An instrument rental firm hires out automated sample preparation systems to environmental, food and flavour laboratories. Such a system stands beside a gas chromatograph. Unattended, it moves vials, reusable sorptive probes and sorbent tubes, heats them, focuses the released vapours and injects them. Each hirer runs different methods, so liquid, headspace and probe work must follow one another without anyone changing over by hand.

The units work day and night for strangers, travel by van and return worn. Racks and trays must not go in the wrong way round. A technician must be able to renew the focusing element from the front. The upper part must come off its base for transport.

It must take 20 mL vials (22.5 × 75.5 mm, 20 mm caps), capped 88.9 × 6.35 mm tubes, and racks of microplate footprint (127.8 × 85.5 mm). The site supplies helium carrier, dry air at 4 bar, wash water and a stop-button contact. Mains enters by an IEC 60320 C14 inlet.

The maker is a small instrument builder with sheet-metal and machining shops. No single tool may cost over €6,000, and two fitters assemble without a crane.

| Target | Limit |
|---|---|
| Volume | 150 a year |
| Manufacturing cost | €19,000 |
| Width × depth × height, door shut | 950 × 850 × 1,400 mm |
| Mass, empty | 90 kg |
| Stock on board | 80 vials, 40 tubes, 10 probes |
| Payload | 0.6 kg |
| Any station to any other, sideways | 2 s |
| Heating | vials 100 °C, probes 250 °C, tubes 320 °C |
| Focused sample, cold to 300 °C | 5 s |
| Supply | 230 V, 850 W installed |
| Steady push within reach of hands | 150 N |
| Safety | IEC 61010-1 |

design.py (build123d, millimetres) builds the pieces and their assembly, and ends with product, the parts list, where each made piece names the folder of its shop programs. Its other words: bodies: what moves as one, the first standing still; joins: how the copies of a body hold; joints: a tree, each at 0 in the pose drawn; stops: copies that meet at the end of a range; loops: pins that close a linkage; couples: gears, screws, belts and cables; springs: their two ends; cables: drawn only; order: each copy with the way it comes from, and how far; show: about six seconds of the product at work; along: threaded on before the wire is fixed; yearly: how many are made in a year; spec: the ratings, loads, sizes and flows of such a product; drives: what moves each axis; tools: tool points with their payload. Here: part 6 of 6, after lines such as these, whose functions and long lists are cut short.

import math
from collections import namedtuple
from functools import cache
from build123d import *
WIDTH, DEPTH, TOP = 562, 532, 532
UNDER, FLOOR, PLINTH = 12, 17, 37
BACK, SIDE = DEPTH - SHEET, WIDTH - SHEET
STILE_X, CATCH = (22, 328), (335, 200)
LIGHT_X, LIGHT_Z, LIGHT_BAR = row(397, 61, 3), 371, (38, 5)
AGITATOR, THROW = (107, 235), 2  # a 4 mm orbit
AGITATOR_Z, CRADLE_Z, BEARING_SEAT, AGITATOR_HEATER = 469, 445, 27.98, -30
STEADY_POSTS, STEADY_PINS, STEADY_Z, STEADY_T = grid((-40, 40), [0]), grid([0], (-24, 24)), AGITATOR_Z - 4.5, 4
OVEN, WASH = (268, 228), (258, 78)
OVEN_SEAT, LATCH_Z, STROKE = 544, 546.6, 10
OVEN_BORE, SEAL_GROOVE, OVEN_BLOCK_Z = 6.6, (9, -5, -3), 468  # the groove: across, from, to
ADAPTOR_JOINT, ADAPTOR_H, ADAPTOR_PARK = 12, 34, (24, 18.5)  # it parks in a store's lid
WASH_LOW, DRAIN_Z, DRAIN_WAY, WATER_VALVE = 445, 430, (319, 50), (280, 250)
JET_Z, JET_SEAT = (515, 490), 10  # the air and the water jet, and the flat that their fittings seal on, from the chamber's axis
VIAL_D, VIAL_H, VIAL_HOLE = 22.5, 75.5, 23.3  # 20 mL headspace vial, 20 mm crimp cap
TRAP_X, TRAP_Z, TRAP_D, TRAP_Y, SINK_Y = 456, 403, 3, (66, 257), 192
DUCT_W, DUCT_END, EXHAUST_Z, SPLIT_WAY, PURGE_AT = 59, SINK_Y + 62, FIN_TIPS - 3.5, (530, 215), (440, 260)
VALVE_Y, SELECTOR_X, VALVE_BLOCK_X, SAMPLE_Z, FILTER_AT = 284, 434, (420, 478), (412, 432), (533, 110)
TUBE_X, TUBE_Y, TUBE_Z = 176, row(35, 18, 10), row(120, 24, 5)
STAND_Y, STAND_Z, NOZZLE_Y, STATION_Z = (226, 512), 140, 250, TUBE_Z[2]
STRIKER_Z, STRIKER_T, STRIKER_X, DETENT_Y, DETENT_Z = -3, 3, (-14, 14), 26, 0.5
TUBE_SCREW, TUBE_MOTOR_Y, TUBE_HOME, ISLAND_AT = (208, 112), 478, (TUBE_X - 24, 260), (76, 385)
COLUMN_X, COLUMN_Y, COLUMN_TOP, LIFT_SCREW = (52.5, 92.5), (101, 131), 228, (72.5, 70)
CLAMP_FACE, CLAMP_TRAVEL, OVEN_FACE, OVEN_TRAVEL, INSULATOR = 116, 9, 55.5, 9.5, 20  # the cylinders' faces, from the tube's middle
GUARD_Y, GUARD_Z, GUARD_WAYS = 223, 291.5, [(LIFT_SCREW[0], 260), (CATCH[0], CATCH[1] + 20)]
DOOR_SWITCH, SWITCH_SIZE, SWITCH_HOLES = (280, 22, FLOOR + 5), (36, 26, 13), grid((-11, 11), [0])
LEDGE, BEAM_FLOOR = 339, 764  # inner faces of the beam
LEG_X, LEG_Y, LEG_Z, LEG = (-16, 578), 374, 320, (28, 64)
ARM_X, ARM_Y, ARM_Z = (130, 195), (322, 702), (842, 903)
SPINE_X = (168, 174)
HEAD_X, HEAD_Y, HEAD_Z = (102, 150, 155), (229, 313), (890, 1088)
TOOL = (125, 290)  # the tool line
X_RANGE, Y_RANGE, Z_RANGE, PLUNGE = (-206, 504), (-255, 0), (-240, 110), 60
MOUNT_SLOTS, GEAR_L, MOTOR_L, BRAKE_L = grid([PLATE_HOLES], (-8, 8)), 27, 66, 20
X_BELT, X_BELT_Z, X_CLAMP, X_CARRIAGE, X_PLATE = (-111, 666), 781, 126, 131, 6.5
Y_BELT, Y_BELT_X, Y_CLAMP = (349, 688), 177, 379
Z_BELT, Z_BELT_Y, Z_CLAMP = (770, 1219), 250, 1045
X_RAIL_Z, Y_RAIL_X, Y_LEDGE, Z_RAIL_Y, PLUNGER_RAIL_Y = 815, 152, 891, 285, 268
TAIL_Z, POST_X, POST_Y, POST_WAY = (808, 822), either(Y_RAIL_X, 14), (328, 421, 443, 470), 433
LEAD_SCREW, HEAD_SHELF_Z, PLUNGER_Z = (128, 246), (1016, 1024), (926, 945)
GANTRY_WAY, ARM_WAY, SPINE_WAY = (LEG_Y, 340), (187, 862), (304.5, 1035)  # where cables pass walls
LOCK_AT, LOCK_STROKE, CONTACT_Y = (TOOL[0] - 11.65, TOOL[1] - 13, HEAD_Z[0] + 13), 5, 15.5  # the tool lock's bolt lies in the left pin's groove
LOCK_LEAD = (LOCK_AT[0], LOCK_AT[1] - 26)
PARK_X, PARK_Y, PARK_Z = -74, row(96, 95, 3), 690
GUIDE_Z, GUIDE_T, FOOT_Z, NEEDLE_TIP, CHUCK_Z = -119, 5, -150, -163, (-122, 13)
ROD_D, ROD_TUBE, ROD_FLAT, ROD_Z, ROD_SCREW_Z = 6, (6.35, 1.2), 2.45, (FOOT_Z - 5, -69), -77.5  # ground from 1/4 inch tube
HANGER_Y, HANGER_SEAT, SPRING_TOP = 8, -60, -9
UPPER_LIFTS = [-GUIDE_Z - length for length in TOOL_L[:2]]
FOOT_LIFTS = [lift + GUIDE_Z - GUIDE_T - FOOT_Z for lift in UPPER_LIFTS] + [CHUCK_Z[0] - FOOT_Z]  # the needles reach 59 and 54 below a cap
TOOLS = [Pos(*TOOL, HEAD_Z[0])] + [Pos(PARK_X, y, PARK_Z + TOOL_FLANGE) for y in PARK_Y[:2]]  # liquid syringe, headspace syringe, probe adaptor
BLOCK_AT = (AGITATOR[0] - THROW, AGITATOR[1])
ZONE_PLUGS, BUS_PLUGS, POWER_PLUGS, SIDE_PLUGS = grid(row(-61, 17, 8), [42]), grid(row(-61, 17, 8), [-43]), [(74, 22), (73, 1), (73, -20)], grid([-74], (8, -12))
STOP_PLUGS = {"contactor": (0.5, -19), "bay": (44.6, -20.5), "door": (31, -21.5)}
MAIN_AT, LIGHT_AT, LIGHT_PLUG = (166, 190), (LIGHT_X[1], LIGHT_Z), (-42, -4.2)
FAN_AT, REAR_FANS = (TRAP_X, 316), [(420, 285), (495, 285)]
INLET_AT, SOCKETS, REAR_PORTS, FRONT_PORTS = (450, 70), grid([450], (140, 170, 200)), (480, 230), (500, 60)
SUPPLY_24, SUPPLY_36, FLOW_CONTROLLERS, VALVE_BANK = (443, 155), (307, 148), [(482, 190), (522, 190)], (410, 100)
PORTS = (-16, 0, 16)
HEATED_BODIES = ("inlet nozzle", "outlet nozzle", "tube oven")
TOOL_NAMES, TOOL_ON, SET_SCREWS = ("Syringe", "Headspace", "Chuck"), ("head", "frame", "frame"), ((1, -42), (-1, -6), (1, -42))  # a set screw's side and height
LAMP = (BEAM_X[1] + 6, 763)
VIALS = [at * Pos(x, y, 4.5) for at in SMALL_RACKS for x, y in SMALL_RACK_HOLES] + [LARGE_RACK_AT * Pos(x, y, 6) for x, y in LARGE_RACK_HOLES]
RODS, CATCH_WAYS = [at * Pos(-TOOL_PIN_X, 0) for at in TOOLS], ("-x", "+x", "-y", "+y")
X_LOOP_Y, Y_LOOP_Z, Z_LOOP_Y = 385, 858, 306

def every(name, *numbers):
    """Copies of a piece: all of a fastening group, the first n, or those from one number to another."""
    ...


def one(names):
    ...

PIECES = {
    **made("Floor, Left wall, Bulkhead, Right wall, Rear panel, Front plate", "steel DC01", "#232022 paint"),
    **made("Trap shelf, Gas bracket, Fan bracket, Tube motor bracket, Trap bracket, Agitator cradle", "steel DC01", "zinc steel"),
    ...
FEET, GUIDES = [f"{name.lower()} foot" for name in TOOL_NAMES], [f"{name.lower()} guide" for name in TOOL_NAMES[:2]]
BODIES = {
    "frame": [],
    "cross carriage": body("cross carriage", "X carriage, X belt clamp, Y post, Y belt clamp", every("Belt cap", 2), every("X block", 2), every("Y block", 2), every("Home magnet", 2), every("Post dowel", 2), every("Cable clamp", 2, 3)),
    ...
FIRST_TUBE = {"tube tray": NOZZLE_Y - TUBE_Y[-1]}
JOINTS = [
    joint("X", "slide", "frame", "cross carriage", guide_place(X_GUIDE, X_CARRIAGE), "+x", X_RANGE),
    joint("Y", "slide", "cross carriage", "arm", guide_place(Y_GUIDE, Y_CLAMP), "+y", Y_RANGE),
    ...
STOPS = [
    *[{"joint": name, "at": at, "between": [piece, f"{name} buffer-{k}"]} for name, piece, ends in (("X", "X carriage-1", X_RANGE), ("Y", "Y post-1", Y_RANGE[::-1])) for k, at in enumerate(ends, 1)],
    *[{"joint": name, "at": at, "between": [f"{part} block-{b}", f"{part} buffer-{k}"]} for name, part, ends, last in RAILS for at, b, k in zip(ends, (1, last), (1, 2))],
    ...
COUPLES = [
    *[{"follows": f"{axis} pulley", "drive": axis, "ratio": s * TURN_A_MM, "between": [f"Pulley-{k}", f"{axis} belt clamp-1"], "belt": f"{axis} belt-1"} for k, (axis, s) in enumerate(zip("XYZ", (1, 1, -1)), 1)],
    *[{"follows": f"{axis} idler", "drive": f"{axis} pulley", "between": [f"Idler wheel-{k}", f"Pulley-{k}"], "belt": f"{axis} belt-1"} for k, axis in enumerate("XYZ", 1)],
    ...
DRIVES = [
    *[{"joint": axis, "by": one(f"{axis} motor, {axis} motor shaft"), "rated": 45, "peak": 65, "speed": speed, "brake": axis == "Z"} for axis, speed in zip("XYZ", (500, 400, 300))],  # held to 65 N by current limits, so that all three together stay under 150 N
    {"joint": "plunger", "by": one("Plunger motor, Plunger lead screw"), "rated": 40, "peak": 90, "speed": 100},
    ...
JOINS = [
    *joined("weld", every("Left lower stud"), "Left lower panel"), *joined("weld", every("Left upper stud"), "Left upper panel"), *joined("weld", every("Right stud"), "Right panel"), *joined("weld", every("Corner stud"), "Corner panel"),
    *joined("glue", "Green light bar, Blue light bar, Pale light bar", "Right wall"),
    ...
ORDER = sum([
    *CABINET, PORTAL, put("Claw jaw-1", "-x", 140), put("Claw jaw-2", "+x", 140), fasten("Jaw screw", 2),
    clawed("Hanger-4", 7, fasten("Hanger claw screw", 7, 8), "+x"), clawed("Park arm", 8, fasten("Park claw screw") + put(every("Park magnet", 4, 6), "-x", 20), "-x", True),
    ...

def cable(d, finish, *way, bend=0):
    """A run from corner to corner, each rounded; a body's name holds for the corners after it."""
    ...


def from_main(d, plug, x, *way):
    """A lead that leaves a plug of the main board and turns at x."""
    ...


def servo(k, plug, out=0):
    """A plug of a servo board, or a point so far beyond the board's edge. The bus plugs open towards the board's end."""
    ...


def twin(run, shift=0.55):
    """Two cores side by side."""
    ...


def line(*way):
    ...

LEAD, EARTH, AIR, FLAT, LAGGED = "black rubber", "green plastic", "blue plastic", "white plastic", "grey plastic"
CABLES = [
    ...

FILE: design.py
    cable(6, LEAD, (456, 500, 80), (456, 345, 80), (456, 345, 284), (367, 345, 284), (367, 345, 255.5)),
    cable(2.5, EARTH, (450, 500, 55), (450, 470, 55), (450, 470, 23), (466, 470, 22.5)),
    cable(2.5, EARTH, (421, 470, 22.5), (408, 470, 22.5), (410, 490, 100), (410, 490, 295), (359, 490, 285), (358.5, 490, 306)),
    cable(2.5, EARTH, (530, 459, 22.5), (530, 475, 26), (551, 470, 60), (551.5, 444, 60)),
    cable(2.5, EARTH, (494, 505, 22.5), (506, 505, 24), (500, 523, 60), (500, 523.5, 106)),
    from_main(6, POWER_PLUGS[0], 420, (420, 400, 298), (372, 400, 298), (372, 400, 270)),
    cable(5, LEAD, (367, 270, 255.5), (367, 270, 292), (505, 270, 292), (505, 315, 200), (505, 315, FLOOR + 60)),
    from_main(5, POWER_PLUGS[1], 528, (528, 345, MAIN_AT[1] + 1), (528, 345, FLOOR + 60)),

    from_main(3, SIDE_PLUGS[1], 430, (515, 330, 210), (515, 330, FLOOR + 60)),
    from_main(4, STOP_PLUGS["contactor"], 502, (502, 345, MAIN_AT[1] + STOP_PLUGS["contactor"][1]), (502, 345, FLOOR + 60)),
    *[from_main(4, plug, 425, (x, 400, z + 40), (x, 450, z), (x, DEPTH - 12, z)) for plug, (x, z) in zip((*BUS_PLUGS[6:], SIDE_PLUGS[1]), SOCKETS)],
    from_main(6, POWER_PLUGS[2], 470, (470, LEG_Y, 305), (505, LEG_Y, 305), (535, *GANTRY_WAY), (LEG_X[1] + 7, *GANTRY_WAY), (LEG_X[1] + 7, LEG_Y, 400), (LEG_X[1], LEG_Y, 660), (LEG_X[1], LEG_Y, 785), (535, 370, 785), (444, 370, 785), servo(1, "in", 40), servo(1, "in")),
    cable(3, LEAD, servo(1, "motor"), (555, 402, 796), (568, 398, X_BELT_Z), (X_BELT[1] - 16 - MOTOR_L, 398, X_BELT_Z)),
    cable(3, LEAD, servo(1, "sensor"), (560, 402, 770), (560, 362, 770), (600, 358, 776.5), (600, 344, 776.5)),
    *twin(cable(1.4, LEAD, servo(1, "sensor"), (565, 402, 770), (570, 410, 801), (LAMP[0], 410, 801), (LAMP[0], 410, LAMP[1]), (LAMP[0], 336, LAMP[1]))),
    # Flat cables for continuous flexing, 11 wide, roll between two clamps on each axis, on radii of 20, 11 and 10 times their thickness
    cable(1, FLAT, servo(1, "out"), servo(1, "out", 26), (408, X_LOOP_Y, BEAM_FLOOR + 1.2), (2, X_LOOP_Y, BEAM_FLOOR + 1.2), "cross carriage", (2, X_LOOP_Y, TAIL_Z[0] - 1.2), (145, X_LOOP_Y, TAIL_Z[0] - 1.2), bend=20.8),
    cable(1, FLAT, "cross carriage", (145, X_LOOP_Y, TAIL_Z[0] - 1.2), (Y_RAIL_X, X_LOOP_Y, TAIL_Z[0] - 1.2), (Y_RAIL_X, POST_WAY, TAIL_Z[0] - 1.2), (Y_RAIL_X, POST_WAY, 867), (POST_X[1] + 4.5, POST_WAY, 867), (POST_X[1] + 4.5, 396, 867), (POST_X[1] + 1.2, 396, Y_LOOP_Z), (POST_X[1] + 1.2, 403, Y_LOOP_Z)),
    cable(1, FLAT, "cross carriage", (POST_X[1] + 1.2, 403, Y_LOOP_Z), (POST_X[1] + 1.2, 572, Y_LOOP_Z), "arm", (ARM_X[1] - 4.2, 572, Y_LOOP_Z), (ARM_X[1] - 4.2, 362, Y_LOOP_Z), (ARM_WAY[0], 340, ARM_WAY[1] - 1), (ARM_WAY[0], 292, ARM_WAY[1] - 1), servo(2, "in", 30), servo(2, "in"), bend=11.8),
    cable(0.5, FLAT, "arm", servo(3, "out"), servo(3, "out", 25), (185, *SPINE_WAY), (SPINE_X[0] - 3, *SPINE_WAY), (SPINE_X[0] - 1.2, Z_LOOP_Y, 1026), (SPINE_X[0] - 1.2, Z_LOOP_Y, 935),
          "head", (HEAD_X[2] + 1.2, Z_LOOP_Y, 935), (HEAD_X[2] + 1.2, Z_LOOP_Y, 1096), (139, Z_LOOP_Y, 1096), servo(4, "in", 10), servo(4, "in"), bend=5.3),
    cable(3, LEAD, "arm", servo(2, "motor"), (191, 277, 1018), (191, Y_BELT[0], 1018), (Y_BELT_X + 6, Y_BELT[0], 1012), (Y_BELT_X + 6, Y_BELT[0], ARM_Z[1] + 3 + GEAR_L + MOTOR_L)),
    cable(3, LEAD, "arm", servo(2, "sensor"), servo(2, "sensor", 8), (191, 311, 910), (191, 300, 890), (188.5, 300, 863.5), (188.5, 340, 863.5), (182, 372, 863.5), (182, 372, 896.5), (182, 393, 896.5)),
    cable(4, LEAD, "arm", servo(2, "out"), servo(2, "out", 17), (186, 327, 912), (186, 327, 1062), servo(3, "in", 32), servo(3, "in")),
    cable(3, LEAD, "arm", servo(3, "motor"), (188, 277, 1180), (188, 320, 1195), (188, 342, Z_BELT[1]), (SPINE_X[0] - GEAR_L - 1, 342, Z_BELT[1])),
    cable(3, LEAD, "arm", servo(3, "sensor"), (192, 303, 1175), (192, 254.5, 1175), (192, 254.5, 1150), (179, 254.5, 1150)),
    cable(3, LEAD, "head", servo(4, "motor"), (115, 276, 1033), (115, 278, 1065), (122, 257.5, 1065)),
    *twin(cable(1.4, LEAD, "head", servo(4, "motor"), (108, 278, 1033), (108, TOOL[1], 990), "plunger", (108, TOOL[1], 919), (TOOL[0] - 7.5, TOOL[1], 919))),
    cable(3, LEAD, "head", servo(4, "sensor"), (121, 294, 1033), (121, 290, 1075), (LEAD_SCREW[0], LEAD_SCREW[1] + 11, 1075)),
    cable(3, LEAD, "head", servo(4, "heater"), (107, 302, 1065), (107, 270, 1040), (107, 270, 965), (*LOCK_LEAD, 940), (*LOCK_LEAD, LOCK_AT[2] + 6.5)),
    cable(2.5, LEAD, "head", servo(4, "heater"), (120, 302, 1065), (TOOL[0], TOOL[1] + CONTACT_Y, 1000), (TOOL[0], TOOL[1] + CONTACT_Y, HEAD_Z[0] + 14)),
    *[core for x in (-0.8, 0.8) for core in twin(cable(0.8, LEAD, *[(TOOLS[1] * Pos(x, y, z)).position for y, z in ((CONTACT_Y - 1.5, -4), (CONTACT_Y - 1.5, -15), (9, -15))]), 0.3)],
    from_main(3, ZONE_PLUGS[0], 385, (335, 105, 330), (75, 172, 330), (75, 172, AGITATOR_Z + 10), "agitator block", (75, 203, AGITATOR_Z + 10)),
    from_main(3, ZONE_PLUGS[1], 385, (335, 122, 316), (OVEN[0] - 13.5, OVEN[1], 316), (OVEN[0] - 13.5, OVEN[1], OVEN_BLOCK_Z + 3)),
    from_main(3, ZONE_PLUGS[2], 380, (380, 240, 320), (380, 240, 465), (405, 312, 465), (442, 298, 465), (442, 298, 443)),
    from_main(3, ZONE_PLUGS[3], 385, (385, 234, 310), (257, 234, 310), "outlet nozzle", (257, 238, 215), (257, 238, STATION_Z + 20)),
    from_main(3, ZONE_PLUGS[4], 387, (387, 242.5, 302), (222, 242.5, 302), "tube oven", (222, 242.5, 189.5), (TUBE_X + 20, 242.5, 189.5)),
    from_main(3, ZONE_PLUGS[5], 380, (380, 214, 326), (380, 214, 428), (380, 154, 428), (TRAP_X, 154, 428), (TRAP_X, 154, TRAP_Z + 3.95)),
    from_main(3, ZONE_PLUGS[6], 380, (380, 205, 320), (380, 205, 401), (380, 138, 401), (435, 138, 401), (435, 168, 401), (433, 186, 395), (441, 188, 395)),
    *[from_main(3, ZONE_PLUGS[7], x, (x, VALVE_Y - 3.5, z)) for x, z in zip((374, 379), SAMPLE_Z)],
    *twin(from_main(1.4, BUS_PLUGS[0], 380, (380, 55, 290), (396, 55, 290))),
    *[core for x, z in REAR_FANS for core in twin(from_main(1.4, BUS_PLUGS[0], 435, (x, 480, 245), (x, 522, 245), (x, 522, z - 30)))],
    *twin(from_main(1.4, BUS_PLUGS[0], 400, (400, PURGE_AT[1], 110), (*PURGE_AT, 90), (*PURGE_AT, FLOOR + 40))),
    from_main(4, BUS_PLUGS[1], 445, (410, 50, 195), (410, 50, 153)),
    *[from_main(3, BUS_PLUGS[2], 440, (x, y, 175), (x, y, FLOOR + 100)) for x, y in FLOW_CONTROLLERS],
    from_main(4, BUS_PLUGS[3], 394, (340, 150, 326), (340, 425, 326), (96, 425, 312), (96, 425, STAND_Z + 60)),
    from_main(4, STOP_PLUGS["bay"], 394, (335, 211, 300), (335, 518, 300), (335, 518, TUBE_SCREW[1]), (TUBE_SCREW[0] + 21, 518, TUBE_SCREW[1])),
    from_main(4, STOP_PLUGS["bay"], 394, (394, 252, 306), (LIFT_SCREW[0], 252, 306), (LIFT_SCREW[0], 252, GUARD_WAYS[0][1]), (LIFT_SCREW[0], LIFT_SCREW[1] + 21, GUARD_WAYS[0][1])),
    from_main(4, BUS_PLUGS[3], 394, (335, 185, 322), (*AGITATOR, 322), (*AGITATOR, CRADLE_Z - 42)),
    *twin(from_main(1.4, STOP_PLUGS["door"], 378, (378, 238, 298), (CATCH[0], 238, 298), (CATCH[0], 238, GUARD_WAYS[1][1]), (CATCH[0], 60, GUARD_WAYS[1][1]), (315, DOOR_SWITCH[1], 60), (315, DOOR_SWITCH[1], 28.5), (DOOR_SWITCH[0] + SWITCH_SIZE[0] / 2, DOOR_SWITCH[1], 28.5))),
    from_main(3, BUS_PLUGS[4], 382, (344, 200, 312), (344, 508, 312), (TUBE_HOME[0], 508, 312), (TUBE_HOME[0], 508, STAND_Z + 3), (TUBE_HOME[0], TUBE_HOME[1] + 7, STAND_Z + 3)),
    from_main(3, BUS_PLUGS[5], 378, (378, 11, 340), (LIGHT_AT[0] + LIGHT_PLUG[0], 11, 340), (LIGHT_AT[0] + LIGHT_PLUG[0], 11, LIGHT_Z - 8)),
    from_main(3, SIDE_PLUGS[0], 382, (346, 100, 318), (346, 470, 318), (WATER_VALVE[0], 465, 285), (WATER_VALVE[0], 465, WATER_VALVE[1] + 10), (WATER_VALVE[0], BACK - 40, WATER_VALVE[1] + 10)),
    *twin(from_main(1.4, SIDE_PLUGS[0], 378, (338, 110, 306), (338, 350, 306), (338, 350, 70), (218, 350, 70), (218, 350, 30), "tray carriage", (218, 235.5, 30), (218, 235.5, STATION_Z + STRIKER_Z), (TUBE_X + 7.5, 234, STATION_Z + STRIKER_Z))),
    # Dry air at 4 bar and the chromatograph's pressure-controlled carrier come in by the rear block. The carrier feeds both desorbers and the trap, so the chromatograph sets the column's flow; the flow controllers set what leaves by the vent.
    *[line((REAR_PORTS[0] + dx, 500, 230), (REAR_PORTS[0] + dx, 460, 230), (545, 460, z), (545, 135, z), (FRONT_PORTS[0] + dx, 125, 60), (FRONT_PORTS[0] + dx, 100, 60)) for dx, z in zip(PORTS[1:], (70, 60))],
    *[line((FRONT_PORTS[0] + dx, 60, 60), (FRONT_PORTS[0] + dx, 45, 60), (450, 45, z), (450, 80, z), (424, 80, z)) for dx, z in ((16, 58), (16, 86), (16, 114), (0, 142), (-16, 93))],
    *[line((FRONT_PORTS[0] + dx, 60, 60), (FRONT_PORTS[0] + dx, 45, 60), (460 + dx, 45, 215), (366, 79 - dx / 4, 240), (366, 79 - dx / 4, 310), (x, 79 - dx / 4, 310), (x, 440, 320), (x, 440, STAND_Z + 60)) for dx, x in ((16, 84), (0, 68))],
    # The trap's front end vents through the first flow controller, which sets the flow through the trap while it collects
    line((484, 100, 60), (484, 135, 60), (482, 135, 30), (482, 152, 30)), line((482, 228, 30), (482, 440, 30), (464, 440, 230), (464, 500, 230)),
    # The valve bank: carrier to the probe oven, carrier to or vent from the trap's front end, the column's carrier round the trap, the air jet
    line((396, 80, 58), (372, 80, 58), (372, 80, 340), (300, 80, 340), (300, OVEN[1], 330), (300, OVEN[1], 519), (OVEN[0] + 18, OVEN[1], 519)),
    line((396, 80, 86), (376, 80, 86), (376, 76, 335), (369, 204, 335), (369, 204, TRAP_Z + 8), (385, 50, TRAP_Z), (385, 30, TRAP_Z), (TRAP_X, 30, TRAP_Z), (TRAP_X, TRAP_Y[0] - 22, TRAP_Z)),
    line((396, 80, 114), (380, 80, 114), (380, 72, 345), (369, 236, 345), (369, 236, 422), (504, 236, 422), (504, VALVE_Y, 412), (VALVE_BLOCK_X[1] + 11, VALVE_Y, 412)),
    line((396, 80, 142), (384, 80, 142), (384, 72, 335), (295, 72, 335), (295, WASH[1], JET_Z[0]), (WASH[0] + JET_SEAT + 10, WASH[1], JET_Z[0])),
    # Dry air bleeds through the purge valve's orifice into the cold box while the fans run
    line((500, 60, 60), (500, 45, 60), (470, 45, 110), (450, 130, 110), (PURGE_AT[0], PURGE_AT[1] - 10, 110), (PURGE_AT[0], PURGE_AT[1] - 10, FLOOR + 40)),
    line((PURGE_AT[0], PURGE_AT[1] + 10, FLOOR + 40), (PURGE_AT[0], PURGE_AT[1] + 10, 285), (369, 220, 315), (369, 220, 418), (400, 118, 418), (477, 118, 418), (477, 136, 401), (477, 166, 401)),
    # Water keeps out of the supplies' compartment: 0.1 L/min through the jet's line, and a drain that falls all the way and takes thirty times that
    line((WATER_VALVE[0], BACK - 40, 240), (WATER_VALVE[0], 455, 240), (290, 455, 322), (290, WASH[1], 322), (290, WASH[1], JET_Z[1]), (WASH[0] + JET_SEAT + 10, WASH[1], JET_Z[1])),
    cable(12, "clear", (*WASH, DRAIN_Z), (*WASH, 362), (DRAIN_WAY[0] + 3, 200, 352), (DRAIN_WAY[0] + 3, 400, 340), (DRAIN_WAY[0], 400, DRAIN_WAY[1]), (DRAIN_WAY[0], DEPTH + 2, DRAIN_WAY[1])),
    # The valve island: carrier to the inlet nozzle, air to both ends of each cylinder, to the selector and to the heated valve
    line((96, 320, 190), (96, 300, 190), (96, 300, 262), (95, 228, 262), "inlet nozzle", (95, 224, 200), (95, 224, STATION_Z), (95, 229, STATION_Z)),
    *[cable(3, AIR, (x, y, STAND_Z + 60), (x, y, z), (port, y - 30, z), (port, NOZZLE_Y, z), (port, NOZZLE_Y, STATION_Z + 21)) for x, y, z, port in ((58, 335, 250, 24), (68, 335, 240, 49), (58, 355, 284, 328), (68, 355, 276, 303))],
    *[cable(3, AIR, (x, 335, STAND_Z + 60), (x, 335, 290), (down, NOZZLE_Y, 290), (down, NOZZLE_Y, z), (TUBE_X - 21, NOZZLE_Y, z)) for x, down, z in ((78, 118, 234), (88, 130, 259))],
    *[cable(3, AIR, (x, 385, STAND_Z + 60), (x, 385, 372), (up, 128, 372), (up, 128, 558), (OVEN[0], y, 561), (OVEN[0], y, TOP + 17)) for x, up, y in ((58, 304, 145), (68, 312, 168))],
    cable(3, AIR, (58, 410, STAND_Z + 60), (58, 410, 360), (300, 304, 435), (398, 304, 435), (400, VALVE_Y, 458), (SELECTOR_X - 10, VALVE_Y, 458)),
    cable(3, AIR, (68, 410, STAND_Z + 60), (68, 410, 360), (300, 313, 435), (400, 313, 435), (TRAP_X, 324, 458), (TRAP_X, VALVE_Y + 10, 458)),
    # Each desorber has its own line to the selector, traced with a heater for 180 C and lagged. The sample passes the heated valve to the trap, and back through it to the column; the split leaves by the filter and the second flow controller
    cable(6, LAGGED, (*OVEN, 447), (*OVEN, SAMPLE_Z[0] - 6), (300, VALVE_Y, SAMPLE_Z[0]), (VALVE_BLOCK_X[0] - 11, VALVE_Y, SAMPLE_Z[0])),
    cable(6, LAGGED, "outlet nozzle", (257, NOZZLE_Y + 21, STATION_Z), (257, 312, STATION_Z), (257, 312, 230), "frame", (257, VALVE_Y, SAMPLE_Z[1]), (VALVE_BLOCK_X[0] - 11, VALVE_Y, SAMPLE_Z[1])),
    line((TRAP_X, VALVE_Y - 33, 430), (TRAP_X, 238, 430), (537, 238, 430), (537, 200, 395), (537, FILTER_AT[1] + 65, 395)),
    line((SPLIT_WAY[0], FILTER_AT[1] + 65, 395), (*SPLIT_WAY, 395), (*SPLIT_WAY, 300), (522, 142, 200), (522, 142, 30), (522, 152, 30)),
    line((522, 228, 30), (522, 245, 30), (486, 285, 30), (486, 435, 34), (464, 436, 230), (464, 500, 230)),
    cable(7, LAGGED, (TRAP_X, VALVE_Y + 33, 415), (TRAP_X, DEPTH + 2, 415)),  # heated transfer line to the chromatograph, which powers it
]


def over(x, y):
    """The moves that bring the tool line over a spot."""
    return {"X": x - TOOL[0], "Y": y - TOOL[1]}


def pierce(z, foot=0, guide=0):
    return {"Z": z, FEET[0]: foot, GUIDES[0]: guide}


FIRST_VIAL, SOLE = VIALS[0].position, HEAD_Z[0] + FOOT_Z - 14
ON_CAP, ON_LATCH, ON_ADAPTOR = FIRST_VIAL.Z + VIAL_H - SOLE, LATCH_Z + 4.2 - SOLE, OVEN_SEAT + ADAPTOR_H - (HEAD_Z[0] + GUIDE_Z - 9)
HALF_WAY, INJECTING = FOOT_LIFTS[0] - UPPER_LIFTS[0], ON_ADAPTOR - UPPER_LIFTS[0]
INTO_VIAL = [pierce(ON_CAP), pierce(ON_CAP - HALF_WAY, HALF_WAY), pierce(ON_CAP - FOOT_LIFTS[0], FOOT_LIFTS[0], UPPER_LIFTS[0])]
INTO_OVEN = [pierce(ON_LATCH), pierce(ON_ADAPTOR, ON_LATCH - ON_ADAPTOR), pierce(INJECTING, ON_LATCH - INJECTING, UPPER_LIFTS[0])]
SHOW = [
    {"move": {**over(FIRST_VIAL.X, FIRST_VIAL.Y), "agitator": 720, **FIRST_TUBE}, "seconds": 1.2},
    *[{"move": move, "seconds": 0.2} for move in INTO_VIAL],
    {"move": {"plunger": PLUNGE, **dict(zip(HEATED_BODIES, (CLAMP_TRAVEL, CLAMP_TRAVEL, OVEN_TRAVEL)))}, "seconds": 0.7},
    *[{"move": move, "seconds": 0.2} for move in INTO_VIAL[1::-1]],
    {"move": {"Z": 60}, "seconds": 0.4},
    {"move": {**over(*OVEN), "latch": STROKE}, "seconds": 0.8},
    *[{"move": move, "seconds": seconds} for move, seconds in zip(INTO_OVEN, (0.8, 0.1, 0.2))],
    {"move": {"plunger": 0, **dict.fromkeys(HEATED_BODIES, 0)}, "seconds": 0.6},
    *[{"move": move, "seconds": 0.15} for move in INTO_OVEN[1::-1]],
    {"move": {"Z": 0, "latch": 0}, "seconds": 0.6},
    {"move": {**over(-60, PARK_Y[2]), "agitator": 1440, "tube tray": 0}, "seconds": 1.1},
]

product = {
    "name": "Automated sample preparation robot",
    "yearly": 150,
    "pieces": PIECES,
    "bodies": BODIES,
    "joins": JOINS,
    "joints": JOINTS,
    "stops": STOPS,
    "loops": [{"between": ["steady slide", "agitator block"], "at": [BLOCK_AT[0] + x, BLOCK_AT[1] + y, STEADY_Z + STEADY_T / 2], "axis": [0, 0, 1], "type": "slot", "along": [0, 1, 0]} for x, y in STEADY_PINS],
    "couples": COUPLES,
    "springs": [{"copy": f"Guide spring-{k}", "from": [on, list((at * Pos(0, 0, SPRING_TOP)).position)], "to": [name, list((at * Pos(0, 0, ROD_Z[0])).position)]} for k, (name, on, at) in enumerate(zip(FEET, TOOL_ON, RODS), 1)],
    "drives": DRIVES,
    "tools": [{"on": "Tool coupling-1", "at": [*TOOL, HEAD_Z[0]], "payload_kg": 0.6}],
    "cables": CABLES,
    "order": ORDER,
    "show": SHOW,
    "spec": {
        "grams": 72000,
        "volts": 230, "watts": 850, "hot": dict(zip(every("Cartridge heater", 5) + one("Syringe heater, Trap heater"), (100, 250, 200, 180, 320, 110, 300))),
        "flows": [{"of": "helium", "bar": 2, "in": [OVEN[0] + 17, OVEN[1], 519], "out": [*OVEN, 448], "bore": 1.5}],  # through the probe oven
    },
}
